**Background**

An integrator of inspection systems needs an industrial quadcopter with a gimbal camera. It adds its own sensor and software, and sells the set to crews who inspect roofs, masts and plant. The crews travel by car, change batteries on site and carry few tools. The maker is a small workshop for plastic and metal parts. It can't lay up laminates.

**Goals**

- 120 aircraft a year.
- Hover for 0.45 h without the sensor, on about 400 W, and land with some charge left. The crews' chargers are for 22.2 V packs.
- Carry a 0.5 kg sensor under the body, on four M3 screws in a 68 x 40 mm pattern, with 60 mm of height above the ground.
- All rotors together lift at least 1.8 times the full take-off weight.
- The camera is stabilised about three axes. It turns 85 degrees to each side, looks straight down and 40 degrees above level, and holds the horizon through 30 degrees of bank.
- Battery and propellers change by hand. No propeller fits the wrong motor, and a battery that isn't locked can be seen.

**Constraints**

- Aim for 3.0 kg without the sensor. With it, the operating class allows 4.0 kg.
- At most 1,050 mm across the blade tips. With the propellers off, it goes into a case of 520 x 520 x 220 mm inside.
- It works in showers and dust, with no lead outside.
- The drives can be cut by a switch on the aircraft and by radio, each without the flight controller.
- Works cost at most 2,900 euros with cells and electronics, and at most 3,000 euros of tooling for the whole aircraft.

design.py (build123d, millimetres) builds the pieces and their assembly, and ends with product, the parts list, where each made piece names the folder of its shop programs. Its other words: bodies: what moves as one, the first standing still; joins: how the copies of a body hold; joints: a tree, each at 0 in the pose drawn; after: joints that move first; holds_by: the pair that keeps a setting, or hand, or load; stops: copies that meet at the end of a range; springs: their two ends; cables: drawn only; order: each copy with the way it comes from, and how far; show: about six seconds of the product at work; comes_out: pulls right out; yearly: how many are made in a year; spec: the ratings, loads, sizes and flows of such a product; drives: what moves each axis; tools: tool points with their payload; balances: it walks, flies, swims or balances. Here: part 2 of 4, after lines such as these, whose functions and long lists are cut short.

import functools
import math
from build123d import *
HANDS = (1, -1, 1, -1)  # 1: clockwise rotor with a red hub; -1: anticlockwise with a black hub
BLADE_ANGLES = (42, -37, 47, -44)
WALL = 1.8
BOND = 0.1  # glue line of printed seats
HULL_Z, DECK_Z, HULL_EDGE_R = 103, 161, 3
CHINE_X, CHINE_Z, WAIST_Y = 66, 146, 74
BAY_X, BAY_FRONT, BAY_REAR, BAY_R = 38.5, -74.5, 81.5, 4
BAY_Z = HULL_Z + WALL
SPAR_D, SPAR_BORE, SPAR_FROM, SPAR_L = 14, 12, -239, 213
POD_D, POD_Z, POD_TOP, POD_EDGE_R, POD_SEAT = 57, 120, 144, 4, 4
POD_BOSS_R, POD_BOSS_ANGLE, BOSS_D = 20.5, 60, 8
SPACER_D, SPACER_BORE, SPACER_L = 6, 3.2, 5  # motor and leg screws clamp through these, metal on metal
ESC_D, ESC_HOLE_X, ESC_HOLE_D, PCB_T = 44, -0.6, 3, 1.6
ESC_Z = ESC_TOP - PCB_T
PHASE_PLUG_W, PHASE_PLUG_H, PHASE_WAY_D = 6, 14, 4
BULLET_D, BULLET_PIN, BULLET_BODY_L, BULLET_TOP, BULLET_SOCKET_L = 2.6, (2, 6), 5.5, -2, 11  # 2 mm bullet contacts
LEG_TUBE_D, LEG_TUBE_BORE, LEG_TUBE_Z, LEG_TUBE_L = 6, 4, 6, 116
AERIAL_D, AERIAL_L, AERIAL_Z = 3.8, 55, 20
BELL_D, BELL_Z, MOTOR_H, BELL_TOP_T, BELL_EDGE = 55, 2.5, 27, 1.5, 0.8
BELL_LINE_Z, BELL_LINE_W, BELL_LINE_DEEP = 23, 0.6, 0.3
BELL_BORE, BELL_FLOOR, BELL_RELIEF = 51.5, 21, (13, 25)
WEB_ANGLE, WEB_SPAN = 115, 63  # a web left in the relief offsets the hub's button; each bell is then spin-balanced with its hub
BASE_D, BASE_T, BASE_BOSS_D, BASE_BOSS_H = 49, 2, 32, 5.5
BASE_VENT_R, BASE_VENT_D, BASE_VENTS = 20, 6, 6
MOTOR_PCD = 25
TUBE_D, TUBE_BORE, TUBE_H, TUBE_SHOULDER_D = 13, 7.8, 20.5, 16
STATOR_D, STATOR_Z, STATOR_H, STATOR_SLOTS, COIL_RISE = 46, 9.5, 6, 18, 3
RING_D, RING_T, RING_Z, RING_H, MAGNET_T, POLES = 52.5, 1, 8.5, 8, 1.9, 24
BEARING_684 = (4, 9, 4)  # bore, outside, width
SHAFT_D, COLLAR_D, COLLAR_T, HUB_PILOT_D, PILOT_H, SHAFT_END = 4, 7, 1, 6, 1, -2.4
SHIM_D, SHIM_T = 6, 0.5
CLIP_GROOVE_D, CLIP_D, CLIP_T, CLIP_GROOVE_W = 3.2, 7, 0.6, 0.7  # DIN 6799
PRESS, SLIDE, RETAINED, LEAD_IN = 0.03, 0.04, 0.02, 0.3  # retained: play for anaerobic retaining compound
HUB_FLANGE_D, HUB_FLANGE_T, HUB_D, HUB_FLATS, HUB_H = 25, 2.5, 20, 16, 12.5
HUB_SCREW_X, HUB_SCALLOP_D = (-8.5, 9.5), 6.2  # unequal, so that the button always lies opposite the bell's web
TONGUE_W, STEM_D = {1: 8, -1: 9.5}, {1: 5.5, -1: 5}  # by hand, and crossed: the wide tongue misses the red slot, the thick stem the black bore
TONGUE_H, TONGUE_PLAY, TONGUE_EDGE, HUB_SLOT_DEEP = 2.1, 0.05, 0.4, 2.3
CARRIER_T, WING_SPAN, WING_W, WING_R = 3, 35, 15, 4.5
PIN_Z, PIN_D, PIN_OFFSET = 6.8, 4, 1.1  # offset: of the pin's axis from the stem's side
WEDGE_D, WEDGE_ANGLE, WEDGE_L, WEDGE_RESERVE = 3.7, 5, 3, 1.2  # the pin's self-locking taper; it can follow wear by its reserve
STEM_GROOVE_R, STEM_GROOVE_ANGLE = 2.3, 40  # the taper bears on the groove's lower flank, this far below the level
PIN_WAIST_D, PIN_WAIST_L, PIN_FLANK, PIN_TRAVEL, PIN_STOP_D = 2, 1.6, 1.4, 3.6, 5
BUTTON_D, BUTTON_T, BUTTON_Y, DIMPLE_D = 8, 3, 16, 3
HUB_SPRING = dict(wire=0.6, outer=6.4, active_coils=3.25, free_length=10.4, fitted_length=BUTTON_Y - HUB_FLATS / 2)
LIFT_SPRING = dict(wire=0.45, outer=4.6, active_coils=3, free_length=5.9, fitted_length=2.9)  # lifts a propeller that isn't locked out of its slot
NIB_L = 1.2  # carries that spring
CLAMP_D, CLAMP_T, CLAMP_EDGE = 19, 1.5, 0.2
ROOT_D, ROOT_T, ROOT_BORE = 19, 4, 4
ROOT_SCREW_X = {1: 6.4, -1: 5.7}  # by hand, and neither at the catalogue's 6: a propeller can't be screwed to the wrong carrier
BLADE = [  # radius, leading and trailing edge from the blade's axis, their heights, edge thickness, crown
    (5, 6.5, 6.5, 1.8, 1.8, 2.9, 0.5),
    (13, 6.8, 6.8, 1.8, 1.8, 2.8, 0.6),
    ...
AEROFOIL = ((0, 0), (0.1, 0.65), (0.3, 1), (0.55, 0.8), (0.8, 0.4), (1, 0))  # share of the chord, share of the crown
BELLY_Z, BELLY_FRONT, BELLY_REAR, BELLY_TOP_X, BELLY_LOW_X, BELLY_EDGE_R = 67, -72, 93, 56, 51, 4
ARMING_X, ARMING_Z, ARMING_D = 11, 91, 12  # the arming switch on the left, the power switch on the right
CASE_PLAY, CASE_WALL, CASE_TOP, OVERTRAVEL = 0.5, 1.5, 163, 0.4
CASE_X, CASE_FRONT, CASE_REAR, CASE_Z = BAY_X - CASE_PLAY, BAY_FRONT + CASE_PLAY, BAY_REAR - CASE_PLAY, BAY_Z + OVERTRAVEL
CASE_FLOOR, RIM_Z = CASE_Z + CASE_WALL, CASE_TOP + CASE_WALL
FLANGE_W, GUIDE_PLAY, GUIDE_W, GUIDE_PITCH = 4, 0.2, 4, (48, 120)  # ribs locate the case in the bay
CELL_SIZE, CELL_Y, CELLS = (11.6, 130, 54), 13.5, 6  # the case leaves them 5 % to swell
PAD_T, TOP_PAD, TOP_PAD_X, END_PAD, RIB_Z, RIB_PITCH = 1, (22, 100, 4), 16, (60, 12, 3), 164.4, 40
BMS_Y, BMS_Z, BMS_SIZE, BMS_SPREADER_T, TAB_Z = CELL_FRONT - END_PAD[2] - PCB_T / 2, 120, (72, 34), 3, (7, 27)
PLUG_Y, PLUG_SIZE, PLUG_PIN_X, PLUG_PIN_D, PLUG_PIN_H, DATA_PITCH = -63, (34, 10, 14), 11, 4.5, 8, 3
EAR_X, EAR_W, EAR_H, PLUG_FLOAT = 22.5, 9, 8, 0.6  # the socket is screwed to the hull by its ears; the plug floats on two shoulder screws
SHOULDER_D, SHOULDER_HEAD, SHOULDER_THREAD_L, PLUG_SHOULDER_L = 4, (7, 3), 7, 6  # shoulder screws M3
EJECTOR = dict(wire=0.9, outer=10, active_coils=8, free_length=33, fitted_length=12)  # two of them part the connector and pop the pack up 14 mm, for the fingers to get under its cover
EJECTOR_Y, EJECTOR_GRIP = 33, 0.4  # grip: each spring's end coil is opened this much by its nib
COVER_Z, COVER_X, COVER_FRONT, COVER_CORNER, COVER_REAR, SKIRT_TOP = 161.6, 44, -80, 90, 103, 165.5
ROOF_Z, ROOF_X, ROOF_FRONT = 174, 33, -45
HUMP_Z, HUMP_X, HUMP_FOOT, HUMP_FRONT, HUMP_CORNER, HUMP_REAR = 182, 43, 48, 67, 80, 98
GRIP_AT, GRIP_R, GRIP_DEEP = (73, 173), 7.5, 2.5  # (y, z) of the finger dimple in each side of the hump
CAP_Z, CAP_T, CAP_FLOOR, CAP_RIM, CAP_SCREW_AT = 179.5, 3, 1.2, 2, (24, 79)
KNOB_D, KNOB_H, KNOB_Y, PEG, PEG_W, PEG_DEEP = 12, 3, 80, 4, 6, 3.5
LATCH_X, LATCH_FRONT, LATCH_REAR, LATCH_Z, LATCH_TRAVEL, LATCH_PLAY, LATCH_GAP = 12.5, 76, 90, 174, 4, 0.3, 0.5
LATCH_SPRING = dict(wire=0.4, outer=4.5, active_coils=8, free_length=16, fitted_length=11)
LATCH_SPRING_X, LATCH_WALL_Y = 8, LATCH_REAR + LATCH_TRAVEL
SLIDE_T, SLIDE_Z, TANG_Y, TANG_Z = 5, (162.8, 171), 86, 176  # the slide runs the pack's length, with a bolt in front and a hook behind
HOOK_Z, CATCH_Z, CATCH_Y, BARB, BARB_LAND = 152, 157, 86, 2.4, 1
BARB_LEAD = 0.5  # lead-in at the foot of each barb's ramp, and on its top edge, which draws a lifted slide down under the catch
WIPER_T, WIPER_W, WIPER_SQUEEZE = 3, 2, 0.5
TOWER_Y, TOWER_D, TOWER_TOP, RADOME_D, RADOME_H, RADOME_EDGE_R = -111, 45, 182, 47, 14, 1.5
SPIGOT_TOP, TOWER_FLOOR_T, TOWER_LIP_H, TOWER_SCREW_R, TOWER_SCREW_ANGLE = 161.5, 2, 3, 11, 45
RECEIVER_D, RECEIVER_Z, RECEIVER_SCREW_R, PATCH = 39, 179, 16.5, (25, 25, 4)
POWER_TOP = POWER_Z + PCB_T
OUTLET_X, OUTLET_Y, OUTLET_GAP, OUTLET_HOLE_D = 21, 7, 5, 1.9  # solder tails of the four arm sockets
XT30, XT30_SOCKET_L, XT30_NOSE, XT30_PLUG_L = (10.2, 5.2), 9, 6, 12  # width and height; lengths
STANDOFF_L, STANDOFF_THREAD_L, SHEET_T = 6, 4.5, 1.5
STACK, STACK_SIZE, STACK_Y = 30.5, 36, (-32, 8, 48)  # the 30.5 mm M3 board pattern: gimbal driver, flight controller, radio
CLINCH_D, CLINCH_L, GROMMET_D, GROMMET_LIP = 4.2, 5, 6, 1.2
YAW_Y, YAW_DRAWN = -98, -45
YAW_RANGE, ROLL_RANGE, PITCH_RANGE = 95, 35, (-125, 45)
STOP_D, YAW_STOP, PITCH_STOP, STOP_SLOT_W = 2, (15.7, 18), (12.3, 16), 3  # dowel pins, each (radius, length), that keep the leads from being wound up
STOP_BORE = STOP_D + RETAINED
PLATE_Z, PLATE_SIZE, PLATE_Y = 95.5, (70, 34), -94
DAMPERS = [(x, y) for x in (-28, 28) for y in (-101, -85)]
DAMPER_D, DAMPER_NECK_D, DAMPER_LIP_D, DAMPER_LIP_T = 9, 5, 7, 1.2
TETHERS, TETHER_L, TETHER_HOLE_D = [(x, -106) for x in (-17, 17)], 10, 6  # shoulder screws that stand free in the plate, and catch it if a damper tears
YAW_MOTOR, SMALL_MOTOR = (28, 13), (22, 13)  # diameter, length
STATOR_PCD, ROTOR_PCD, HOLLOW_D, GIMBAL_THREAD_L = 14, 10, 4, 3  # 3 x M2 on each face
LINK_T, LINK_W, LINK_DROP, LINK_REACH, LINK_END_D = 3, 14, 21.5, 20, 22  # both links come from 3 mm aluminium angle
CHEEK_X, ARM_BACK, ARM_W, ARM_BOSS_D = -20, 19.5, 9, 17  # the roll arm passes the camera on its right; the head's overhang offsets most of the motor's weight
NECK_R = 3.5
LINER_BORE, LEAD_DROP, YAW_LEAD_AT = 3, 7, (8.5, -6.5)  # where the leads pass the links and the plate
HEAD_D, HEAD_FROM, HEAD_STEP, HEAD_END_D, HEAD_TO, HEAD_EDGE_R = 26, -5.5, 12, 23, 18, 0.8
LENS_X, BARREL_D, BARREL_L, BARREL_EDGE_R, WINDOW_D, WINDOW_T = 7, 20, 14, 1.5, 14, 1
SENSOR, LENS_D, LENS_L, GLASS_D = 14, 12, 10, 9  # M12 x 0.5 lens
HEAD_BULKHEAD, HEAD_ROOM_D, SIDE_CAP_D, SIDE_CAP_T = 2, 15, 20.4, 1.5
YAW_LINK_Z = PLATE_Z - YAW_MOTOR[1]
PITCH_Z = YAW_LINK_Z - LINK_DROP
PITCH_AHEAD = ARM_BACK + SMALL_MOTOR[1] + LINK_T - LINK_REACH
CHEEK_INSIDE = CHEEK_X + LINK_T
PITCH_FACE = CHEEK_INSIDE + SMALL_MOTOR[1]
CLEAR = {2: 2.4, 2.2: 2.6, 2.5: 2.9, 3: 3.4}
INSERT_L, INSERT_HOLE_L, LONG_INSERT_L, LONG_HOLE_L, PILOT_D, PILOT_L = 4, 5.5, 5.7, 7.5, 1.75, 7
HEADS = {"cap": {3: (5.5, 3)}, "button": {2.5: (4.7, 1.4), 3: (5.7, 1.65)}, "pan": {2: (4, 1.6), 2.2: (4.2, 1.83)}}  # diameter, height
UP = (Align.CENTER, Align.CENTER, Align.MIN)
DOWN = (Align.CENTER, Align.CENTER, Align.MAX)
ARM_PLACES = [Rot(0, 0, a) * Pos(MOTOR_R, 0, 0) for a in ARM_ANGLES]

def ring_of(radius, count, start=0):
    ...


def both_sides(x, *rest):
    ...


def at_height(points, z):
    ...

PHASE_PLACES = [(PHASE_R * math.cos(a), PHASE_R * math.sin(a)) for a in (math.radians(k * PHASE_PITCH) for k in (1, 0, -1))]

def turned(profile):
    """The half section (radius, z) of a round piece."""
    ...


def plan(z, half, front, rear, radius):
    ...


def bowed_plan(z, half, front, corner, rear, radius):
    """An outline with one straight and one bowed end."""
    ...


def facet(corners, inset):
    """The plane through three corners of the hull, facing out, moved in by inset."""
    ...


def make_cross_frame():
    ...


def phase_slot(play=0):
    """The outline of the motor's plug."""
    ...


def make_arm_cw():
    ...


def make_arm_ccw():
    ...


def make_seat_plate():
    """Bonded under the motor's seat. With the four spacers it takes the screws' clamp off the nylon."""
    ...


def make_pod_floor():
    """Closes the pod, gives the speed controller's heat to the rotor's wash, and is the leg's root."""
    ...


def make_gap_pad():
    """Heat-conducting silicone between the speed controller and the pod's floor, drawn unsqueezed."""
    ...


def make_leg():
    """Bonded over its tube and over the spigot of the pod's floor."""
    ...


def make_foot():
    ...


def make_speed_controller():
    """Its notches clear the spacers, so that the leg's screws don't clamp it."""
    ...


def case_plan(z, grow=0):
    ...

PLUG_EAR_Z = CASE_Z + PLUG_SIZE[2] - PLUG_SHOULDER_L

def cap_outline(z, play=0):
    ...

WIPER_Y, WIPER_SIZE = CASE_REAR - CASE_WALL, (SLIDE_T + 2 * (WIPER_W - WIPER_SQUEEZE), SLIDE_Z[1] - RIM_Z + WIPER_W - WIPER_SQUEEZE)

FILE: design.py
def make_battery_cover():
    behind, way = (Align.CENTER, Align.MIN, Align.MIN), SLIDE_T + 2 * LATCH_PLAY
    with BuildPart() as hump:
        loft([bowed_plan(SKIRT_TOP, COVER_X, HUMP_FOOT - 10, COVER_CORNER, COVER_REAR, 4), bowed_plan(HUMP_Z, HUMP_X, HUMP_FOOT - 10, HUMP_CORNER, HUMP_REAR, 4)])
        with BuildSketch(Plane.YZ):  # cove that leads up from the roof
            with BuildLine():
                Polyline((HUMP_FRONT, HUMP_Z), (0, HUMP_Z), (0, SKIRT_TOP), (HUMP_FOOT, SKIRT_TOP))
                RadiusArc((HUMP_FOOT, SKIRT_TOP), (HUMP_FRONT, HUMP_Z), -24)
            make_face()
        extrude(amount=CHINE_X, both=True, mode=Mode.SUBTRACT)
        fillet([e for e in hump.edges() if e.center().Z > SKIRT_TOP + 1 and HUMP_FOOT < e.center().Y < HUMP_FRONT + 0.1], 2.5)
    with BuildPart() as roof:
        with BuildSketch(Plane.XZ.offset(-COVER_FRONT)):
            Polygon((-COVER_X, COVER_Z), (COVER_X, COVER_Z), (COVER_X, SKIRT_TOP), (ROOF_X, ROOF_Z), (-ROOF_X, ROOF_Z), (-COVER_X, SKIRT_TOP), align=None)
        extrude(amount=COVER_FRONT - HUMP_FRONT)
        split(bisect_by=facet([*both_sides(COVER_X, COVER_FRONT, SKIRT_TOP), (0, ROOF_FRONT, ROOF_Z)], 0), keep=Keep.BOTTOM)
        fillet([e for e in roof.edges() if e.center().Z > SKIRT_TOP + 1 and e.center().Y < HUMP_FRONT - 1], 4)
        extrude(bowed_plan(COVER_Z, COVER_X, COVER_FRONT, COVER_CORNER, COVER_REAR, 4), amount=HUMP_Z, mode=Mode.INTERSECT)
    with BuildPart() as cover:
        extrude(bowed_plan(COVER_Z, COVER_X, COVER_FRONT, COVER_CORNER, COVER_REAR, 4), amount=SKIRT_TOP - COVER_Z)
        add([roof.part, hump.part])
        extrude(case_plan(COVER_Z, FLANGE_W + BOND), amount=RIM_Z - COVER_Z, mode=Mode.SUBTRACT)
        loft([case_plan(RIM_Z, -CASE_WALL), plan(ROOF_Z - WALL, ROOF_X - 1, ROOF_FRONT + 1, HUMP_FRONT - 4, 2)], mode=Mode.SUBTRACT)
        with Locations(*both_sides((LATCH_X + CASE_X) / 2, CAP_SCREW_AT[1] - 12, RIM_Z)):  # the hump is hollow beside and ahead of the latch
            Box(CASE_X - LATCH_X - 5, 16, ROOF_Z - RIM_Z - 3, align=UP, mode=Mode.SUBTRACT)
        with Locations(*both_sides((LATCH_X + ROOF_X) / 2 - 1, CASE_REAR + FLANGE_W + WALL, COVER_Z)):
            Box(ROOF_X - LATCH_X - 6, 5, ROOF_Z - COVER_Z, align=behind, mode=Mode.SUBTRACT)
        with Locations((0, CELL_Y - 2, RIB_Z)), GridLocations(0, RIB_PITCH, 1, 3):  # ribs that press the pads and guide the slide
            Box(2 * TOP_PAD_X + TOP_PAD[0], 2 * WALL, ROOF_Z - RIB_Z - WALL / 2, align=UP)
        extrude(cap_outline(CAP_Z), amount=CAP_T, mode=Mode.SUBTRACT)
        with Locations(*both_sides((COVER_X + HUMP_X) / 2 + GRIP_R - GRIP_DEEP, *GRIP_AT)):
            Sphere(GRIP_R, mode=Mode.SUBTRACT)
        # way of the slide, seat of its wiper, and the latch bar's pocket, which drains down the tang's way
        with Locations((0, ROOF_FRONT + 1, COVER_Z)):
            Box(way, CATCH_Y + SLIDE_T + LATCH_TRAVEL + 2 * LATCH_PLAY - ROOF_FRONT - 1, SLIDE_Z[1] + LATCH_PLAY - COVER_Z, align=behind, mode=Mode.SUBTRACT)
        with Locations((0, WIPER_Y, RIM_Z)):
            Box(WIPER_SIZE[0], WIPER_T, WIPER_SIZE[1], align=behind, mode=Mode.SUBTRACT)
        with Locations((0, TANG_Y - way / 2, RIM_Z)):
            Box(way, way + LATCH_TRAVEL, LATCH_Z - RIM_Z, align=behind, mode=Mode.SUBTRACT)
        with Locations((0, LATCH_FRONT, LATCH_Z)):
            Box(2 * (LATCH_X + LATCH_PLAY), LATCH_WALL_Y - LATCH_FRONT, CAP_Z - LATCH_Z, align=behind, mode=Mode.SUBTRACT)
        with Locations(*both_sides(*CAP_SCREW_AT, CAP_Z)):
            Cylinder(PILOT_D / 2, PILOT_L, align=DOWN, mode=Mode.SUBTRACT)
    return cover.part


def make_latch_cap():
    with BuildPart() as cap:
        extrude(cap_outline(0, 2 * BOND), amount=CAP_T)
        fillet(cap.edges().group_by(Axis.Z)[-1], 0.8)
        with Locations(*both_sides(*CAP_SCREW_AT, CAP_T)):
            CounterBoreHole(CLEAR[2.2] / 2, 2.4, CAP_T - CAP_FLOOR)
        with Locations((0, KNOB_Y + LATCH_TRAVEL / 2)):
            Box(PEG_W + 2 * LATCH_PLAY, PEG + LATCH_TRAVEL + 2 * LATCH_PLAY, CAP_T, align=UP, mode=Mode.SUBTRACT)
    return cap.part


LATCH_SPRING_Z, LATCH_SCREW_Z = (LATCH_Z + CAP_Z) / 2, TANG_Z + 1.1


def make_latch_slide():
    """Lies on the case at both ends, so that it cannot cock; the ramps let the pack click in. Drawn flat: x is the aircraft's y, y the height."""
    (under, top), bolt, hook, tang = SLIDE_Z, BAY_FRONT + LATCH_PLAY, CATCH_Y + LATCH_PLAY, SLIDE_T / 2
    knee, step = BMS_Y - LATCH_TRAVEL, CASE_REAR - 2 * LATCH_TRAVEL

    def barb(root):
        tip = root - LATCH_PLAY - BARB
        return [(root + BARB_LEAD, HOOK_Z), (tip, CATCH_Z - BARB_LAND), (tip, CATCH_Z - BARB_LEAD), (tip + BARB_LEAD, CATCH_Z)]

    upper = [(CASE_FRONT + 2 * CASE_WALL, CATCH_Z), (knee, top - 3.5), (ROOF_FRONT + 2, top), (TANG_Y - tang, top), (TANG_Y - tang, TANG_Z), (TANG_Y + tang, TANG_Z), (TANG_Y + tang, top), (hook + SLIDE_T, top)]
    lower = [(hook, CATCH_Z), (hook, RIM_Z), (step, RIM_Z), (step - 3, under), (knee + 1, under), (knee - 4, HOOK_Z)]
    with BuildPart() as slide:
        with BuildSketch() as outline:
            Polygon(*barb(bolt), *upper, (hook + SLIDE_T, HOOK_Z), *barb(hook), *lower, align=None)
            fillet(outline.vertices().sort_by_distance((hook, RIM_Z))[0], 1.2)
        extrude(amount=SLIDE_T, dir=(0, 0, 1))
        with Locations(Plane((TANG_Y, TANG_Z, SLIDE_T / 2), z_dir=(0, 1, 0))):
            Cylinder(PILOT_D / 2, PILOT_L, align=DOWN, mode=Mode.SUBTRACT)
    return slide.part


def make_latch_bar():
    """Screwed on the slide's tang, clear of cover and cap; it carries the knob and takes the springs."""
    low, top = LATCH_Z + LATCH_GAP, CAP_Z - LATCH_GAP
    with BuildPart() as bar:
        with Locations((0, LATCH_FRONT, low)):
            Box(2 * LATCH_X, LATCH_REAR - LATCH_FRONT, top - low, align=(Align.CENTER, Align.MIN, Align.MIN))
        with Locations(*both_sides(LATCH_SPRING_X, LATCH_WALL_Y, low)):
            Box(LATCH_SPRING["outer"] + 2 * LATCH_PLAY, LATCH_SPRING["fitted_length"], top - low, align=(Align.CENTER, Align.MAX, Align.MIN), mode=Mode.SUBTRACT)
        with Locations((0, TANG_Y, TANG_Z)):
            Box(SLIDE_T + 3 * BOND, SLIDE_T + 3 * BOND, TANG_Z - low, align=DOWN, mode=Mode.SUBTRACT)
        with Locations((0, TANG_Y, top)):
            CounterBoreHole(CLEAR[2.2] / 2, 2.4, top - LATCH_SCREW_Z)
        with Locations((0, KNOB_Y, top)):
            Box(PEG_W + 3 * BOND, PEG + 3 * BOND, PEG_DEEP, align=DOWN, mode=Mode.SUBTRACT)
    return bar.part


def make_latch_knob():
    with BuildPart() as knob:
        Cylinder(KNOB_D / 2, KNOB_H, align=UP)
        fillet(knob.edges().group_by(Axis.Z)[-1], 1)
        Box(PEG_W, PEG, LATCH_PLAY + CAP_T + LATCH_GAP + PEG_DEEP, align=DOWN)
    return knob.part


def make_pad(width, length, thickness):
    with BuildPart() as pad:
        with BuildSketch():
            RectangleRounded(width, length, 3)
        extrude(amount=thickness)
    return pad.part


def make_cell_pad():
    return make_pad(CELLS * CELL_SIZE[0], CELL_SIZE[1], PAD_T)


def make_end_pad():
    """Holds the management board on the cells' ends, between their tabs, while the pack is wired on the bench."""
    return make_pad(*END_PAD)


def make_top_pad():
    """Foam that the cover presses onto the cells, drawn unsqueezed."""
    return make_pad(*TOP_PAD)


ARMING_PLACE, POWER_SWITCH_PLACE = (Location((x, BELLY_REAR, ARMING_Z), (-90, 0, 0)) for x in (ARMING_X, -ARMING_X))


# ---------------------------------------------------------------- motors, hubs and propellers

CLIP_Z = -SHIM_T - CLIP_T
SEAT_Z = HUB_H + CARRIER_T  # the propeller's seat above the bell
STEM_Z = PILOT_H + LIFT_SPRING["fitted_length"]  # the stem's shoulder
DOWEL_H = SPACER_L - POD_SEAT  # the seat's spacers stand this far in the motor's base, and locate it


def base_profile():
    """The outside from the flange up, and the bore from the top down."""
    seat, width = BEARING_684[1] + RETAINED, BEARING_684[2]
    c, tube = LEAD_IN, (TUBE_D - SLIDE) / 2
    outside = [(BASE_D / 2, 0), (BASE_D / 2, BASE_T), (BASE_BOSS_D / 2, BASE_T), (BASE_BOSS_D / 2, BASE_BOSS_H), (TUBE_SHOULDER_D / 2, BASE_BOSS_H), (TUBE_SHOULDER_D / 2, STATOR_Z), (tube, STATOR_Z), (tube, TUBE_H - c), (tube - c, TUBE_H)]
    bore = [(seat / 2 + c, TUBE_H), (seat / 2, TUBE_H - c), (seat / 2, TUBE_H - width), (TUBE_BORE / 2, TUBE_H - width), (TUBE_BORE / 2, width), (seat / 2, width), (seat / 2, c), (seat / 2 + c, 0)]
    return outside, bore


def make_motor_base():
    outside, bore = base_profile()
    with BuildPart() as base:
        revolve(turned(outside + bore), Axis.Z)
        with BuildSketch():
            with PolarLocations(MOTOR_PCD / 2, 4, 45):
                Circle(3 / 2)
            with Locations(*ring_of(BASE_VENT_R, BASE_VENTS)[1:]):
                Circle(BASE_VENT_D / 2)
            with Locations(*PHASE_PLACES):
                Circle(PHASE_WAY_D / 2)
        extrude(amount=BASE_BOSS_H, mode=Mode.SUBTRACT)
        with PolarLocations(MOTOR_PCD / 2, 4, 45):
            Cylinder((SPACER_D + BOND) / 2, DOWEL_H, align=UP, mode=Mode.SUBTRACT)
    return base.part


def make_phase_plug():
    """Bonded under the motor's base. It holds three pins, guides the controller's sockets onto them, and lines the leads' ways."""
    outline, shroud = phase_slot(), BULLET_D / 2 + LEAD_IN
    with BuildPart() as plug:
        extrude(outline, amount=PHASE_PLUG_H, dir=(0, 0, -1))
        with Locations(*PHASE_PLACES):
            Cylinder(PHASE_WAY_D / 2 - BOND, 2 * BASE_T, align=UP)
            Hole(BULLET_PIN[0] / 2)
        with Locations(*at_height(PHASE_PLACES, BULLET_TOP)):
            Cylinder(BULLET_D / 2 + BOND, BULLET_BODY_L, align=DOWN, mode=Mode.SUBTRACT)
        with Locations(*at_height(PHASE_PLACES, -PHASE_PLUG_H)):
            Cylinder(shroud, PHASE_PLUG_H + BULLET_TOP - BULLET_BODY_L, align=UP, mode=Mode.SUBTRACT)
            Cone(shroud + 2 * LEAD_IN, shroud, 1, align=UP, mode=Mode.SUBTRACT)
    return plug.part


def bell_profile():
    """The outside from the rim up, and the inside from the top down."""
    r, seat, c = BELL_D / 2, (RING_D + SLIDE) / 2, LEAD_IN
    outside = [(seat + c, BELL_Z), (r - c, BELL_Z), (r, BELL_Z + c), (r, MOTOR_H - BELL_EDGE), (r - BELL_EDGE, MOTOR_H)]
    inside = [(COLLAR_D / 2 + 0.1, MOTOR_H), (COLLAR_D / 2 + 0.1, MOTOR_H - COLLAR_T), (SHAFT_D / 2, MOTOR_H - COLLAR_T), (SHAFT_D / 2, BELL_FLOOR), (BELL_BORE / 2, BELL_FLOOR), (BELL_BORE / 2, RING_Z + RING_H), (seat, RING_Z + RING_H), (seat, BELL_Z + c)]
    return outside, inside


def bell_relief():
    """A curved pocket in the bell's top, all round but for the balancing web."""
    with BuildSketch() as relief:
        with BuildLine(mode=Mode.PRIVATE) as path:
            CenterArc((0, 0), sum(BELL_RELIEF) / 2, WEB_ANGLE + WEB_SPAN / 2, 360 - WEB_SPAN)
        SlotArc(path.edge(), BELL_RELIEF[1] - BELL_RELIEF[0])
    return relief.sketch


def make_motor_bell():
    outside, inside = bell_profile()
    relief = Pos(0, 0, BELL_FLOOR) * bell_relief()
    with BuildPart() as bell:
        revolve(turned(outside + inside), Axis.Z)
        with BuildSketch(Plane.XY.offset(BELL_LINE_Z)):
            Circle(BELL_D / 2)
            Circle(BELL_D / 2 - BELL_LINE_DEEP, mode=Mode.SUBTRACT)
        extrude(amount=BELL_LINE_W, mode=Mode.SUBTRACT)
        extrude(relief, amount=MOTOR_H - BELL_TOP_T - BELL_FLOOR, dir=(0, 0, 1), mode=Mode.SUBTRACT)
        with Locations(*[(x, 0, MOTOR_H) for x in HUB_SCREW_X]):
            Hole(3 / 2, MOTOR_H - BELL_FLOOR)
    return bell.part


def shaft_profile(stock=0):
    """Clip groove, journal, press seat in the bell, collar and pilot for the hub; stock is left for grinding."""
    r, c, groove = SHAFT_D / 2 + stock, LEAD_IN + stock, CLIP_Z + CLIP_T - CLIP_GROOVE_W
    pilot, press = (HUB_PILOT_D - SLIDE) / 2 + stock, r + PRESS / 2
    return [
        (r - c, SHAFT_END), (r, SHAFT_END + c), (r, groove), (CLIP_GROOVE_D / 2, groove), (CLIP_GROOVE_D / 2, groove + CLIP_GROOVE_W), (r, groove + CLIP_GROOVE_W),
        (r, BELL_FLOOR), (press, BELL_FLOOR + c), (press, MOTOR_H - COLLAR_T), (COLLAR_D / 2, MOTOR_H - COLLAR_T), (COLLAR_D / 2, MOTOR_H),
        (pilot, MOTOR_H), (pilot, MOTOR_H + PILOT_H - c), (pilot - c, MOTOR_H + PILOT_H),
    ]


def make_motor_shaft():
    with BuildPart() as shaft:
        revolve(turned([(0, SHAFT_END), *shaft_profile(), (0, MOTOR_H + PILOT_H)]), Axis.Z)
    return shaft.part


def pin_plane(hand):
    return Plane((STEM_D[hand] / 2 + PIN_OFFSET, 0, PIN_Z), x_dir=(1, 0, 0), z_dir=(0, -1, 0))


def make_hub_base(hand):
    half, edge = TONGUE_W[hand] / 2, TONGUE_EDGE
    flank = [(half, -HUB_SLOT_DEEP), (half, -edge), (half + edge, 0)]
    with BuildPart() as base:
        with BuildSketch():
            Circle(HUB_D / 2)
            Rectangle(HUB_D, HUB_FLATS, mode=Mode.INTERSECT)
            with Locations(*[(x + math.copysign(HUB_SCALLOP_D / 2, x), 0) for x in HUB_SCREW_X]):
                SlotCenterToCenter(HUB_SCALLOP_D, HUB_SCALLOP_D, mode=Mode.SUBTRACT)
        extrude(amount=HUB_H)
        Cylinder(HUB_FLANGE_D / 2, HUB_FLANGE_T, align=UP)
        with BuildSketch(Plane.YZ.shift_origin((0, 0, HUB_H))):
            Polygon(*flank, *[(-y, z) for y, z in reversed(flank)], align=None)
        extrude(amount=HUB_D / 2, both=True, mode=Mode.SUBTRACT)
        with Locations((0, 0, HUB_H - HUB_SLOT_DEEP)):
            CounterSinkHole(STEM_D[hand] / 2, STEM_D[hand] / 2 + LEAD_IN, counter_sink_angle=90)
        Cylinder(HUB_PILOT_D / 2, PILOT_H + LEAD_IN, align=UP, mode=Mode.SUBTRACT)
        with Locations(*[(x, 0, HUB_FLANGE_T) for x in HUB_SCREW_X]):
            Hole(CLEAR[3] / 2, HUB_FLANGE_T)
        with Locations(pin_plane(hand)):
            Cylinder(PIN_D / 2, HUB_D, mode=Mode.SUBTRACT)
    return base.part


def make_hub_base_cw():
    return make_hub_base(1)


def make_hub_base_ccw():
    return make_hub_base(-1)


def carrier_outline():
    with BuildSketch() as outline:
        Circle(HUB_D / 2)
        RectangleRounded(WING_W, WING_SPAN, WING_R)
        fillet([v for v in outline.vertices() if abs(abs(v.X) - WING_W / 2) < 0.01 and abs(v.Y) < HUB_D / 2], WING_R)
    return outline.sketch


def make_carrier(hand):
    """Its tongue takes the torque; the fingers lift it by the wings."""
    with BuildPart() as carrier:
        with BuildSketch():
            Rectangle(HUB_D, TONGUE_W[hand] - TONGUE_PLAY)
        extrude(amount=-TONGUE_H)
        chamfer(carrier.edges().filter_by(Axis.X).group_by(Axis.Z)[0], TONGUE_EDGE)
        Cylinder(HUB_D / 2, TONGUE_H, align=DOWN, mode=Mode.INTERSECT)
        extrude(carrier_outline(), amount=CARRIER_T)
        with Locations((0, 0, CARRIER_T)):
            CounterBoreHole(STEM_D[hand] / 2, COLLAR_D / 2 + 0.1, COLLAR_T)
            with Locations(*both_sides(ROOT_SCREW_X[hand], 0)):
                Hole(3 / 2)
    return carrier.part


def make_carrier_cw():
    return make_carrier(1)


def make_carrier_ccw():
    return make_carrier(-1)


def stem_profile(hand, stock=0):
    """Nib for the lift spring, shank, press seat in the carrier, collar and the propeller's pilot."""
    r, press, pilot = (d / 2 + stock for d in (STEM_D[hand] - SLIDE, STEM_D[hand] + PRESS, ROOT_BORE - SLIDE))
    nib, top, c = LIFT_SPRING["outer"] / 2 - LIFT_SPRING["wire"] + PRESS + stock, SEAT_Z + ROOT_T + 1, LEAD_IN + stock
    return [
        (nib - c, STEM_Z - NIB_L), (nib, STEM_Z - NIB_L + c), (nib, STEM_Z), (r - c, STEM_Z), (r, STEM_Z + c), (r, HUB_H - TONGUE_H), (press, HUB_H - TONGUE_H + c), (press, SEAT_Z - COLLAR_T),
        (COLLAR_D / 2, SEAT_Z - COLLAR_T), (COLLAR_D / 2, SEAT_Z), (pilot, SEAT_Z), (pilot, top - c), (pilot - c, top),
    ]


def stem_groove(hand):
    """(radius, z) of the groove's centre: above and outside the pin, so that the taper touches its lower flank."""
    lean, gap = math.radians(STEM_GROOVE_ANGLE), STEM_GROOVE_R - WEDGE_D / 2
    return pin_plane(hand).origin.X + gap * math.cos(lean), PIN_Z + gap * math.sin(lean)


def make_stem(hand):
    """The release pin wedges it down, so that the carrier has no play on its seat; its upper end centres the propeller."""
    profile, (radius, z) = stem_profile(hand), stem_groove(hand)
    with BuildPart() as stem:
        revolve(turned([(0, profile[0][1]), *profile, (0, profile[-1][1])]), Axis.Z)
        with Locations((0, 0, z)):
            Torus(radius, STEM_GROOVE_R, mode=Mode.SUBTRACT)
    return stem.part


def make_stem_cw():
    return make_stem(1)


def make_stem_ccw():
    return make_stem(-1)


PIN_CLIP_Z = -HUB_FLATS / 2 - WEDGE_RESERVE


def pin_profile(stock=0):
    """z from the hub's axis toward the button. Spring and spin draw the taper into the stem's groove; pressed in, the waist frees the stem."""
    r, c, waist, slope = (PIN_D - SLIDE) / 2 + stock, LEAD_IN + stock, PIN_WAIST_D / 2, math.tan(math.radians(WEDGE_ANGLE))
    thin = WEDGE_D / 2 + stock - slope * WEDGE_L / 2
    near, groove = WEDGE_L / 2 + PIN_FLANK, PIN_CLIP_Z - CLIP_GROOVE_W
    end, stop, head = groove - 1.3, HUB_FLATS / 2 + PIN_TRAVEL, BUTTON_Y + BUTTON_T
    return [
        (r - c, end), (r, end + c), (r, groove), (CLIP_GROOVE_D / 2, groove), (CLIP_GROOVE_D / 2, PIN_CLIP_Z), (r, PIN_CLIP_Z),
        (r, WEDGE_L / 2 - (r - thin) / slope), (thin, WEDGE_L / 2), (waist, near), (waist, near + PIN_WAIST_L), (r, near + PIN_WAIST_L + PIN_FLANK + stock),
        (r, stop), (PIN_STOP_D / 2, stop), (PIN_STOP_D / 2, BUTTON_Y), (BUTTON_D / 2, BUTTON_Y), (BUTTON_D / 2, head - 0.6), (BUTTON_D / 2 - 0.6, head),
    ]


def make_release_pin():
    profile = pin_profile()
    head = profile[-1][1]
    with BuildPart() as pin:
        revolve(turned([(0, profile[0][1]), *profile, (DIMPLE_D / 2, head), (0, head - DIMPLE_D / 2)]), Axis.Z)
    return pin.part


def make_coil_spring(sizes):
    with BuildPart() as spring:
        with BuildSketch():
            Circle(sizes["outer"] / 2)
            Circle(sizes["outer"] / 2 - sizes["wire"], mode=Mode.SUBTRACT)
        extrude(amount=sizes["fitted_length"])
    return spring.part


def make_hub_spring():
    return make_coil_spring(HUB_SPRING)


def make_lift_spring():
    return make_coil_spring(LIFT_SPRING)


def make_latch_spring():
    return make_coil_spring(LATCH_SPRING)


def make_ejector_spring():
    return make_coil_spring(EJECTOR)


def make_clamp_plate(hand):
    with BuildPart() as plate:
        Cylinder(CLAMP_D / 2, CLAMP_T, align=UP)
        chamfer(plate.edges().group_by(Axis.Z)[-1], CLAMP_EDGE)
        Hole(ROOT_BORE / 2 + 0.05)
        with Locations(*both_sides(ROOT_SCREW_X[hand], 0)):
            Hole(3.2 / 2)
    return plate.part


def make_clamp_plate_cw():
    return make_clamp_plate(1)


def make_clamp_plate_ccw():
    return make_clamp_plate(-1)


def blade_section(hand, radius, lead, trail, z_lead, z_trail, land, crown):
    nose, tail = Vector(-hand * lead, z_lead), Vector(hand * trail, z_trail)
    back = [nose + (tail - nose) * along + Vector(0, land / 2 + crown * high) for along, high in AEROFOIL]
    with BuildSketch(Plane.YZ.offset(radius)) as section:
        with BuildLine():
            Spline(*back)
            Polyline(back[-1], tail - Vector(0, land / 2), nose - Vector(0, land / 2), back[0])
        make_face()
    return section.sketch


def make_propeller(hand):
    with BuildPart() as blade:
        loft([blade_section(hand, *row) for row in BLADE])
    with BuildPart() as propeller:
        Cylinder(ROOT_D / 2, ROOT_T, align=UP)
        with PolarLocations(0, 2):
            add(blade.part)
        Hole(ROOT_BORE / 2)
        with Locations(*both_sides(ROOT_SCREW_X[hand], 0)):
            Hole(3.2 / 2)
    return propeller.part


# ---------------------------------------------------------------- gimbal


def motor_face(pcd):
    """Holes for three M2 screws and the leads."""
    with BuildSketch(mode=Mode.PRIVATE) as holes:
        Circle(HOLLOW_D / 2)
        with PolarLocations(pcd / 2, 3, -90):
            Circle(CLEAR[2] / 2)
    return holes.sketch

def make_gimbal_plate():
    """The yaw link's stop pin runs in its curved slot."""
    holes, swing = motor_face(STATOR_PCD), YAW_RANGE - math.degrees((STOP_SLOT_W - STOP_D) / 2 / YAW_STOP[0])
    with BuildPart() as plate:
        with BuildSketch():
            with Locations((0, PLATE_Y - YAW_Y)):
                RectangleRounded(*PLATE_SIZE, 5)
            for places, d in ((DAMPERS, DAMPER_NECK_D), (TETHERS, TETHER_HOLE_D)):
                with Locations(*[(x, y - YAW_Y) for x, y in places]):
                    Circle(d / 2, mode=Mode.SUBTRACT)
            with Locations(YAW_LEAD_AT):
                Circle(HOLLOW_D / 2, mode=Mode.SUBTRACT)
            with BuildLine(mode=Mode.PRIVATE) as path:
                CenterArc((0, 0), YAW_STOP[0], 90 - swing, 2 * swing)
            SlotArc(path.edge(), STOP_SLOT_W, mode=Mode.SUBTRACT)
            add(holes, mode=Mode.SUBTRACT)
        extrude(amount=SHEET_T)
    return plate.part


def paddle(diameter, width, reach):
    """A disc for a motor, with a neck that runs up its sketch."""
    with BuildSketch(mode=Mode.PRIVATE) as outline:
        Circle(diameter / 2)
        Rectangle(width, reach, align=(Align.CENTER, Align.MIN))
        fillet([v for v in outline.vertices() if abs(abs(v.X) - width / 2) < 0.01 and v.Y < reach - 1], NECK_R)
    return outline.sketch


def make_yaw_link():
    """Origin on the yaw axis, at the motor's face; the leg behind carries the roll motor."""
    top, leg, holes = paddle(LINK_END_D, LINK_W, LINK_REACH), paddle(LINK_END_D, LINK_W, LINK_DROP), motor_face(STATOR_PCD)
    with BuildPart() as link:
        with BuildSketch():
            add(top)
            add(holes, mode=Mode.SUBTRACT)
            with Locations((0, YAW_STOP[0])):
                Circle(STOP_BORE / 2, mode=Mode.SUBTRACT)
        extrude(amount=-LINK_T)
        with BuildSketch(Plane((0, LINK_REACH, -LINK_DROP), x_dir=(1, 0, 0), z_dir=(0, -1, 0))):
            add(leg)
            add(holes, mode=Mode.SUBTRACT)
            with Locations((0, LINK_DROP - LEAD_DROP)):
                Circle(HOLLOW_D / 2, mode=Mode.SUBTRACT)
        extrude(amount=LINK_T)
    return link.part


def make_roll_arm():
    """Origin where roll and pitch axes cross; the back takes the roll motor, the cheek the pitch motor."""
    back, cheek = paddle(ARM_BOSS_D, ARM_W, -CHEEK_X), paddle(LINK_END_D, ARM_W, ARM_BACK)
    rotor, stator = motor_face(ROTOR_PCD), motor_face(STATOR_PCD)
    with BuildPart() as arm:
        with BuildSketch(Plane((0, ARM_BACK, 0), x_dir=(0, 0, -1), z_dir=(0, 1, 0))):
            add(back)
            add(rotor, mode=Mode.SUBTRACT)
        extrude(amount=-LINK_T)
        with BuildSketch(head_plane(CHEEK_X)):
            add(cheek)
            add(stator, mode=Mode.SUBTRACT)
            with Locations((0, PITCH_STOP[0])):
                Circle(STOP_BORE / 2, mode=Mode.SUBTRACT)
        extrude(amount=LINK_T)
    return arm.part


def head_plane(x):
    """Across the pitch axis, with the sketch's y toward the rear."""
    return Plane((x, 0, 0), x_dir=(0, 0, -1), z_dir=(1, 0, 0))


def head_room(x, play):
    with BuildSketch(head_plane(x)) as room:
        Circle(HEAD_ROOM_D / 2 + play)
        Rectangle(SENSOR + 2 * play, SENSOR + 2 * play)
    return room.sketch


def make_camera_head():
    """Hangs on the pitch motor's own bearings. The sensor goes in from the free end, and is bonded on four ledges and to the walls."""
    room, holes = head_room(LENS_X - SENSOR / 2, BOND), head_plane(PITCH_FACE) * motor_face(ROTOR_PCD)
    pin = math.degrees(math.asin(STOP_D / 2 / PITCH_STOP[0]))
    notch = [Vector(0, HEAD_D).rotate(Axis.Z, angle) for angle in (PITCH_RANGE[0] - pin, sum(PITCH_RANGE) / 2, PITCH_RANGE[1] + pin)]
    lens_axis = Plane((LENS_X, -BARREL_L, 0), z_dir=(0, -1, 0))
    with BuildPart() as barrel:
        with Locations(lens_axis):
            Cylinder(BARREL_D / 2, BARREL_L, align=DOWN)
        fillet(barrel.edges().group_by(Axis.Y)[0], BARREL_EDGE_R)
    with BuildPart() as head:
        with Locations(head_plane(HEAD_FROM)):
            Cylinder(HEAD_D / 2, HEAD_STEP - HEAD_FROM, align=UP)
            Cylinder(HEAD_END_D / 2, HEAD_TO - HEAD_FROM, align=UP)
        fillet(head.edges().group_by(Axis.X)[-1], HEAD_EDGE_R)
        add(barrel.part)
        with Locations(lens_axis):
            CounterBoreHole(LENS_D / 2 + 0.3, WINDOW_D / 2 + 2 * BOND, WINDOW_T + 0.5, BARREL_L - SENSOR / 2)
        extrude(room, amount=HEAD_D, mode=Mode.SUBTRACT)
        with Locations(head_plane(PITCH_FACE + HEAD_BULKHEAD)):
            Cylinder(HEAD_ROOM_D / 2, HEAD_D, align=UP, mode=Mode.SUBTRACT)
        extrude(holes, amount=HEAD_BULKHEAD, dir=(1, 0, 0), mode=Mode.SUBTRACT)
        with BuildSketch(head_plane(HEAD_FROM)):  # the rim is cut back where the stop pin runs
            Polygon((0, 0), *notch, align=None)
        extrude(amount=PITCH_FACE - HEAD_FROM, dir=(1, 0, 0), mode=Mode.SUBTRACT)
        with Locations(head_plane(PITCH_FACE)):
            Cylinder(SMALL_MOTOR[0] / 2 + 2 * BOND, HEAD_TO, align=DOWN, mode=Mode.SUBTRACT)
        with Locations(head_plane(HEAD_TO)):
            Cylinder(SIDE_CAP_D / 2 + 2 * BOND, SIDE_CAP_T, align=DOWN, mode=Mode.SUBTRACT)
    return head.part


def make_side_cap():
    """Closes the head flush, and presses the sensor onto its ledges while the glue sets."""
    seat = LENS_X + SENSOR / 2
    plug = head_room(seat, -BOND)
    with BuildPart() as cap:
        with Locations(head_plane(HEAD_TO)):
            Cylinder(SIDE_CAP_D / 2, SIDE_CAP_T, align=DOWN)
        extrude(plug, amount=HEAD_TO - SIDE_CAP_T - seat)
    return cap.part


def make_window():
    with BuildPart() as window:
        Cylinder(WINDOW_D / 2, WINDOW_T, align=UP)
    return window.part


# ---------------------------------------------------------------- bought parts


def make_screw(kind, d, length):
    """The head bears on z = 0, the shank points down."""
    head_d, head_h = HEADS[kind][d]
    with BuildPart() as screw:
        Cylinder(head_d / 2, head_h, align=UP)
        fillet(screw.edges().group_by(Axis.Z)[-1], head_h * (0.1 if kind == "cap" else 0.6))
        Cylinder(d / 2, length, align=DOWN)
        chamfer(screw.edges().group_by(Axis.Z)[0], d * 0.12)
        with BuildSketch(Plane.XY.offset(head_h)):
            if kind == "pan":
                Rectangle(d, d / 4)
                Rectangle(d / 4, d)
            else:
                RegularPolygon(d * (0.42 if kind == "cap" else 0.32), 6, major_radius=False)
        extrude(amount=-0.55 * head_h, mode=Mode.SUBTRACT)
    return screw.part


def make_shoulder_screw(length):
    """M3; the shoulder's end bears on z = 0, the thread points down."""
    with BuildPart() as screw:
        with Locations((0, 0, length)):
            Cylinder(SHOULDER_HEAD[0] / 2, SHOULDER_HEAD[1], align=UP)
        chamfer(screw.edges().group_by(Axis.Z)[-1], LEAD_IN)
        Cylinder(SHOULDER_D / 2, length, align=UP)
        Cylinder(3 / 2, SHOULDER_THREAD_L, align=DOWN)
        with BuildSketch(Plane.XY.offset(length + SHOULDER_HEAD[1])):
            RegularPolygon(1, 6, major_radius=False)
        extrude(amount=-SHOULDER_HEAD[1] / 2, mode=Mode.SUBTRACT)
    return screw.part


def make_sleeve(bore, outside, length, align=UP):
    with BuildPart() as sleeve:
        Cylinder(outside / 2, length, align=align)
        Cylinder(bore / 2, length, align=align, mode=Mode.SUBTRACT)
    return sleeve.part


def make_inner_ring(bore, outside, width):
    return make_sleeve(bore, bore + 0.32 * (outside - bore), width)


def make_outer_ring(bore, outside, width):
    """With its shields, which lie below the faces."""
    with BuildPart() as ring:
        Cylinder(outside / 2, width, align=UP)
        Cylinder((bore + 0.32 * (outside - bore)) / 2 + 0.05, width, align=UP, mode=Mode.SUBTRACT)
        with Locations((0, 0, 0), (0, 0, width)):
            Cylinder(outside / 2 - 0.14 * (outside - bore), 0.6, mode=Mode.SUBTRACT)
    return ring.part


def make_clip():
    with BuildPart() as clip:
        with BuildSketch():
            Circle(CLIP_D / 2)
            Circle(CLIP_GROOVE_D / 2, mode=Mode.SUBTRACT)
            Rectangle(CLIP_D, 0.85 * CLIP_GROOVE_D, align=(Align.MIN, Align.CENTER), mode=Mode.SUBTRACT)
        extrude(amount=CLIP_T)
    return clip.part


TOOTH_W, YOKE_R = 2.2, 12


def make_stator_stack():
    with BuildPart() as stack:
        with BuildSketch(Plane.XY.offset(STATOR_Z)):
            Circle(STATOR_D / 2)
            Circle(STATOR_D / 2 - 1, mode=Mode.SUBTRACT)
            with PolarLocations(STATOR_D / 2, STATOR_SLOTS, 180 / STATOR_SLOTS):
                Rectangle(3, 1.4, mode=Mode.SUBTRACT)
            with PolarLocations(0, STATOR_SLOTS):
                Rectangle(STATOR_D / 2 - 0.5, TOOTH_W, align=(Align.MIN, Align.CENTER))
            Circle(YOKE_R)
            Circle(TUBE_D / 2, mode=Mode.SUBTRACT)
        extrude(amount=STATOR_H)
    return stack.part


def make_stator_windings():
    inner, outer = YOKE_R + 0.3, STATOR_D / 2 - 1.6
    with BuildPart() as coil:
        with BuildSketch(Plane.XY.offset(STATOR_Z - COIL_RISE + 0.5)):
            Polygon((inner, -1.9), (outer, -3.3), (outer, 3.3), (inner, 1.9), align=None)
        extrude(amount=STATOR_H + 2 * COIL_RISE - 1)
        with Locations((0, 0, STATOR_Z)):
            Box(STATOR_D, TOOTH_W, STATOR_H, align=UP, mode=Mode.SUBTRACT)
    with BuildPart() as windings:
        with PolarLocations(0, STATOR_SLOTS):
            add(coil.part)
        with BuildSketch(Plane.XY.offset(STATOR_Z - COIL_RISE)):  # the wires that join the coils
            Circle(BASE_VENT_R + 0.5)
            Circle(BASE_VENT_R - 2.5, mode=Mode.SUBTRACT)
        extrude(amount=1)
    return windings.part


def make_magnet_ring():
    with BuildPart() as ring:
        with BuildSketch(Plane.XY.offset(RING_Z)):
            Circle(RING_D / 2)
            Circle(RING_D / 2 - RING_T, mode=Mode.SUBTRACT)
            with PolarLocations(RING_D / 2 - RING_T - MAGNET_T, POLES):
                Rectangle(MAGNET_T + RING_T / 2, 5, align=(Align.MIN, Align.CENTER))
        extrude(amount=RING_H)
    return ring.part


def make_gimbal_stator(size):
    """Mounting face on z = 0; windings, bearings and angle sensors are inside."""
    with BuildPart() as stator:
        Cylinder(size[0] / 2, GIMBAL_THREAD_L + 0.4, align=UP)
        Cylinder(HOLLOW_D / 2 + 1.05, size[1], align=UP, mode=Mode.SUBTRACT)
        with PolarLocations(STATOR_PCD / 2, 3, -90):
            Cylinder(2 / 2, GIMBAL_THREAD_L, align=UP, mode=Mode.SUBTRACT)
    return stator.part


def make_gimbal_rotor(size, pcd):
    with BuildPart() as rotor:
        with Locations((0, 0, size[1])):
            Cylinder(size[0] / 2, size[1] - GIMBAL_THREAD_L - 0.5, align=DOWN)
            chamfer(rotor.edges().group_by(Axis.Z)[-1], 0.4)
            Cylinder(HOLLOW_D / 2 + 1, size[1] - 0.5, align=DOWN)
            Cylinder(HOLLOW_D / 2, size[1], align=DOWN, mode=Mode.SUBTRACT)
            with PolarLocations(pcd / 2, 3, -90):
                Cylinder(2 / 2, GIMBAL_THREAD_L, align=DOWN, mode=Mode.SUBTRACT)
    return rotor.part


def make_damper():
    """A hollow silicone ball with a neck and a lip at each end; z = 0 is the top of the plate."""
    neck, lip, ball, gap = DAMPER_NECK_D / 2, DAMPER_LIP_D / 2, DAMPER_D / 2, HULL_Z - PLATE_Z - SHEET_T
    low = [(1.5, -SHEET_T - DAMPER_LIP_T), (neck, -SHEET_T - DAMPER_LIP_T), (lip, -SHEET_T - 0.4), (lip, -SHEET_T), (neck, -SHEET_T), (neck, 0), (lip, 0), (ball, gap / 3)]
    high = [(ball, 2 * gap / 3), (lip, gap), (neck, gap), (neck, gap + WALL), (lip, gap + WALL), (lip, gap + WALL + 0.4), (neck, gap + WALL + DAMPER_LIP_T), (1.5, gap + WALL + DAMPER_LIP_T)]
    with BuildPart() as damper:
        revolve(turned([*low, *high, (1.5, gap - 1), (ball - 1.2, gap / 2), (1.5, 1)]), Axis.Z)
    return damper.part


def make_grommet():
    neck, lip = 2, GROMMET_D / 2
    with BuildPart() as grommet:
        top = 2 * GROMMET_LIP + PCB_T
        revolve(turned([(1.55, 0), (lip, 0), (lip, GROMMET_LIP), (neck, GROMMET_LIP), (neck, GROMMET_LIP + PCB_T), (lip, GROMMET_LIP + PCB_T), (lip, top), (1.55, top)]), Axis.Z)
    return grommet.part


def make_cable_bush():
    with BuildPart() as bush:
        revolve(turned([(1.6, 0), (HOLLOW_D / 2, 0), (HOLLOW_D / 2, SHEET_T), (2.8, SHEET_T), (2.8, SHEET_T + 0.5), (1.6, SHEET_T + 0.5)]), Axis.Z)
    return bush.part


def make_stack_module(hole, shield):
    """A 37 mm board on the 30.5 mm pattern; its shield can hangs under it, with sockets that open to the left and right."""
    with BuildPart() as module:
        with BuildSketch():
            RectangleRounded(STACK_SIZE + 1, STACK_SIZE + 1, 3)
            with GridLocations(STACK, STACK, 2, 2):
                Circle(hole / 2, mode=Mode.SUBTRACT)
        extrude(amount=-PCB_T)
        with Locations((0, 0, -PCB_T)):
            Box(*shield, align=DOWN)
            with PolarLocations(STACK_SIZE / 2, 2):
                Box(4, 22, 2.9, align=(Align.MAX, Align.CENTER, Align.MAX))
    return module.part


def make_receiver():
    with BuildPart() as receiver:
        with BuildSketch():
            Circle(RECEIVER_D / 2)
            with PolarLocations(RECEIVER_SCREW_R, 4):
                Circle(CLEAR[2.2] / 2, mode=Mode.SUBTRACT)
        extrude(amount=PCB_T)
        with Locations((0, 0, PCB_T)):
            Box(*PATCH, align=UP)
        Box(20, 20, 3, align=DOWN)
    return receiver.part


def make_cell():
    with BuildPart() as cell:
        Box(*CELL_SIZE, align=UP)
        fillet(cell.edges().filter_by(Axis.Y), 1.5)
    return cell.part


def make_management_board():
    with BuildPart() as board:
        Box(BMS_SIZE[0], PCB_T, BMS_SIZE[1], align=UP)
        with Locations((0, -PCB_T / 2, 0)):
            Box(BMS_SIZE[0] - 14, BMS_SPREADER_T, BMS_SIZE[1] - 6, align=(Align.CENTER, Align.MAX, Align.MIN))  # switches under a heat spreader
    return board.part


def contacts(height):
    """Plus and minus; between them two data and two enable contacts, which are shorter and mate last."""
    with BuildPart(mode=Mode.PRIVATE) as pins:
        with Locations(*both_sides(PLUG_PIN_X, 0)):
            Cylinder(PLUG_PIN_D / 2, height, align=UP)
        with GridLocations(DATA_PITCH, 0, 4, 1):
            Cylinder(0.75, height - 3, align=UP)
    return pins.part


def make_battery_plug():
    with BuildPart() as plug:
        Box(*PLUG_SIZE, align=UP)
        with BuildSketch(Plane.XY.offset(PLUG_EAR_Z - CASE_Z)):
            SlotCenterToCenter(2 * EAR_X, EAR_W)
            with Locations(*both_sides(EAR_X, 0)):
                Circle(SHOULDER_D / 2 + PLUG_FLOAT, mode=Mode.SUBTRACT)
        extrude(amount=PLUG_SHOULDER_L - 2 * BOND)
        add(contacts(PLUG_PIN_H + 1), mode=Mode.SUBTRACT)
    return plug.part


def make_battery_socket():
    with BuildPart() as socket:
        add(contacts(PLUG_PIN_H))
        chamfer(socket.edges().group_by(Axis.Z)[-1], 1)
        Box(*PLUG_SIZE[:2], BAY_Z - POWER_TOP, align=DOWN)
        with BuildSketch(Plane.XY.offset(POWER_TOP - BAY_Z)):
            SlotCenterToCenter(2 * EAR_X, EAR_W)
            with Locations(*both_sides(EAR_X, 0)):
                Circle(3.2 / 2, mode=Mode.SUBTRACT)
        extrude(amount=EAR_H)
    return socket.part


XT30_MOUTH = XT30_SOCKET_L - 2  # from the socket's solder tails


def xt30_section(x, inset=0):
    """Across an XT30 connector that lies on z = 0; the bevelled side is its key."""
    with BuildSketch(Plane((x, 0, XT30[1] / 2), x_dir=(0, 1, 0), z_dir=(1, 0, 0))) as section:
        outline = Rectangle(XT30[0] - 2 * inset, XT30[1] - 2 * inset)
        chamfer(outline.vertices().group_by(Axis.X)[0], 1)
    return section.sketch


def make_arm_socket():
    body, nose = xt30_section(XT30_MOUTH), xt30_section(XT30_MOUTH, 0.8)
    with BuildPart() as socket:
        extrude(body, amount=-XT30_SOCKET_L)
        extrude(nose, amount=XT30_NOSE)
    return socket.part


def make_arm_plug():
    body, nose = xt30_section(XT30_MOUTH), xt30_section(XT30_MOUTH, 0.8)
    with BuildPart() as plug:
        extrude(body, amount=XT30_PLUG_L)
        extrude(nose, amount=XT30_NOSE, mode=Mode.SUBTRACT)
    return plug.part


def make_phase_pin():
    with BuildPart() as pin:
        Cylinder(BULLET_PIN[0] / 2, BULLET_BODY_L + BULLET_PIN[1], align=DOWN)
        fillet(pin.edges().group_by(Axis.Z)[0], 0.8)
        Cylinder(BULLET_D / 2, BULLET_BODY_L, align=DOWN)
    return pin.part


def make_phase_socket():
    return make_sleeve(BULLET_PIN[0], BULLET_D, BULLET_SOCKET_L)


def make_standoff():
    with BuildPart() as standoff:
        with BuildSketch():
            RegularPolygon(5.5 / 2, 6, major_radius=False, rotation=30)
        extrude(amount=STANDOFF_L)
        Cylinder(3 / 2, 6, align=DOWN)
        with Locations((0, 0, STANDOFF_L)):
            Cylinder(3 / 2, STANDOFF_THREAD_L, align=DOWN, mode=Mode.SUBTRACT)
    return standoff.part


def make_sensor():
    """A 14 mm camera block with an M12 x 0.5 lens seat; z is the way it looks, from its front face."""
    with BuildPart() as sensor:
        Box(SENSOR, SENSOR, SENSOR, align=DOWN)
        Cylinder(LENS_D / 2, 7, align=DOWN, mode=Mode.SUBTRACT)
    return sensor.part


def make_lens():
    return make_sleeve(GLASS_D, LENS_D, LENS_L, DOWN)


def make_lens_glass():
    with BuildPart() as glass:
        Cylinder(GLASS_D / 2 - RETAINED, LENS_L - 1, align=DOWN)
        with Locations((0, 0, -LENS_L)):
            Sphere(LENS_L, mode=Mode.INTERSECT)
    return glass.part


def make_pin(diameter, length, edge=0.3):
    with BuildPart() as pin:
        Cylinder(diameter / 2, length, align=UP)
        chamfer(pin.edges().filter_by(GeomType.CIRCLE), edge)
    return pin.part


ARMING_DEPTH, ARMING_TAB_X, ARMING_TAB_L, ARMING_TRAVEL = 18, 2.5, 5, 1.5


def make_arming_body():
    with BuildPart() as body:
        Cylinder(7, 1.5, align=UP)
        chamfer(body.edges().sort_by(Axis.Z)[-1], 0.8)
        Cylinder(ARMING_D / 2, 12, align=DOWN)
        Cylinder(ARMING_D / 2 - 1, ARMING_DEPTH, align=DOWN)
        with Locations(*both_sides(ARMING_TAB_X, 0, -ARMING_DEPTH)):
            Box(0.5, 2.2, ARMING_TAB_L, align=DOWN)
        with Locations((0, 0, -1.1 - ARMING_TRAVEL)):
            Cylinder(4.6, 9, align=UP, mode=Mode.SUBTRACT)
    return body.part


def make_arming_button():
    with BuildPart() as button:
        with Locations((0, 0, -1)):
            Cylinder(4.5, 2.8, align=UP)
        fillet(button.edges().sort_by(Axis.Z)[-1], 0.25)
    return button.part


def make_arming_nut():
    with BuildPart() as nut:
        with BuildSketch(Plane.XY.offset(-WALL)):
            RegularPolygon(7, 6, major_radius=False)
            Circle(ARMING_D / 2 + 0.04, mode=Mode.SUBTRACT)
        extrude(amount=-3)
    return nut.part


# ---------------------------------------------------------------- places

FLIP = Rot(180, 0, 0)
MOTORS = [place * Pos(0, 0, POD_TOP) for place in ARM_PLACES]
ROTORS = [Pos(motor.position) * Rot(0, 0, angle) for motor, angle in zip(MOTORS, BLADE_ANGLES)]
HUBS = [rotor * Pos(0, 0, MOTOR_H) for rotor in ROTORS]
PINS = [hub * pin_plane(hand).location for hub, hand in zip(HUBS, HANDS)]
ESCS = [place * Pos(0, 0, ESC_Z) for place in ARM_PLACES]
POD_FLOORS = [place * Pos(0, 0, POD_Z) for place in ARM_PLACES]
MOTOR_SCREWS = ring_of(MOTOR_PCD / 2, 4, 45)
SIDES = [(math.copysign(1, place.position.X), math.copysign(1, place.position.Y)) for place in ARM_PLACES]
ARM_OUTLETS = [Pos(sx * OUTLET_X, sy * OUTLET_Y, POWER_TOP) * Rot(0, 0, 90 - 90 * sx) for sx, sy in SIDES]
EJECTORS = [(0, y, CASE_Z - EJECTOR["fitted_length"]) for y in (-EJECTOR_Y, EJECTOR_Y)]
BEARING_Z = (0, TUBE_H - BEARING_684[2])
POD_SCREWS = ring_of(POD_BOSS_R, 3, POD_BOSS_ANGLE)
TOWER = Pos(0, TOWER_Y, 0)
TOWER_SCREWS = ring_of(TOWER_SCREW_R, 3, TOWER_SCREW_ANGLE)
CELL_X = [(k - (CELLS - 1) / 2) * CELL_SIZE[0] for k in range(CELLS)]
CELL_Z = CASE_FLOOR + PAD_T
STACK_HOLES = [[(x, y + dy) for x in (-STACK / 2, STACK / 2) for dy in (-STACK / 2, STACK / 2)] for y in STACK_Y]
YAWED = Pos(0, YAW_Y, 0) * Rot(0, 0, YAW_DRAWN)
CAMERA = YAWED * Pos(0, -PITCH_AHEAD, PITCH_Z)
YAW_SEAT = Plane((0, 0, PLATE_Z), x_dir=(-1, 0, 0), z_dir=(0, 0, -1)).location
YAW_STATOR, YAW_ROTOR = Pos(0, YAW_Y, 0) * YAW_SEAT, YAWED * YAW_SEAT
ROLL_SEAT = YAWED * Plane((0, LINK_REACH - LINK_T, PITCH_Z), x_dir=(1, 0, 0), z_dir=(0, -1, 0)).location
ROLL_ROTOR = ROLL_SEAT * Rot(0, 0, 90)
PITCH_SEAT = CAMERA * head_plane(CHEEK_INSIDE).location
SIGHT = CAMERA * Plane((LENS_X, 0, 0), x_dir=(1, 0, 0), z_dir=(0, -1, 0)).location  # z: the way the camera looks
LINERS = [
    YAWED * Pos(0, 0, YAW_LINK_Z - LINK_T),
    *[YAWED * Location((0, LINK_REACH, z), (90, 0, 0)) for z in (YAW_LINK_Z - LEAD_DROP, PITCH_Z)],
    CAMERA * Location((0, ARM_BACK, 0), (90, 0, 0)),
    CAMERA * Location((CHEEK_X, 0, 0), (0, 90, 0)),
]
LENS_FRONT = BARREL_L - WINDOW_T - 1.5


def stator_screws(seat, grip):
    return [seat * Pos(x, y, -grip) * FLIP for x, y in ring_of(STATOR_PCD / 2, 3, -90)]


def rotor_screws(seat, motor, pcd, grip):
    return [seat * Pos(x, y, motor[1] + grip) for x, y in ring_of(pcd / 2, 3, -90)]


if __name__ == "__main__":
    arm_cw, arm_ccw, leg, foot = make_arm_cw(), make_arm_ccw(), make_leg(), make_foot()
    spar, aerial, esc = make_sleeve(SPAR_BORE, SPAR_D, SPAR_L), make_pin(AERIAL_D, AERIAL_L), make_speed_controller()
    frame, seat_plate, pod_floor, gap_pad = make_cross_frame(), make_seat_plate(), make_pod_floor(), make_gap_pad()
    leg_tube, spacer = make_sleeve(LEG_TUBE_BORE, LEG_TUBE_D, LEG_TUBE_L), make_sleeve(SPACER_BORE, SPACER_D, SPACER_L)
    phase_plug, phase_pin, phase_socket, arm_socket, arm_plug = make_phase_plug(), make_phase_pin(), make_phase_socket(), make_arm_socket(), make_arm_plug()
    base, bell, shaft = make_motor_base(), make_motor_bell(), make_motor_shaft()
    stack, windings, magnets = make_stator_stack(), make_stator_windings(), make_magnet_ring()
    inner, outer = make_inner_ring(*BEARING_684), make_outer_ring(*BEARING_684)
    shim, clip = make_sleeve(SHAFT_D + 0.06, SHIM_D, SHIM_T), make_clip()
    bush, liner = make_cable_bush(), make_sleeve(LINER_BORE, HOLLOW_D - SLIDE, LINK_T)
    hub_base_cw, hub_base_ccw, carrier_cw, carrier_ccw = make_hub_base_cw(), make_hub_base_ccw(), make_carrier_cw(), make_carrier_ccw()
    stem_cw, stem_ccw, clamp_cw, clamp_ccw, pin = make_stem_cw(), make_stem_ccw(), make_clamp_plate_cw(), make_clamp_plate_ccw(), make_release_pin()
    hub_spring, lift_spring, latch_spring, ejector = make_hub_spring(), make_lift_spring(), make_latch_spring(), make_ejector_spring()
    propeller_cw, propeller_ccw, top_pad = make_propeller(1), make_propeller(-1), make_top_pad()
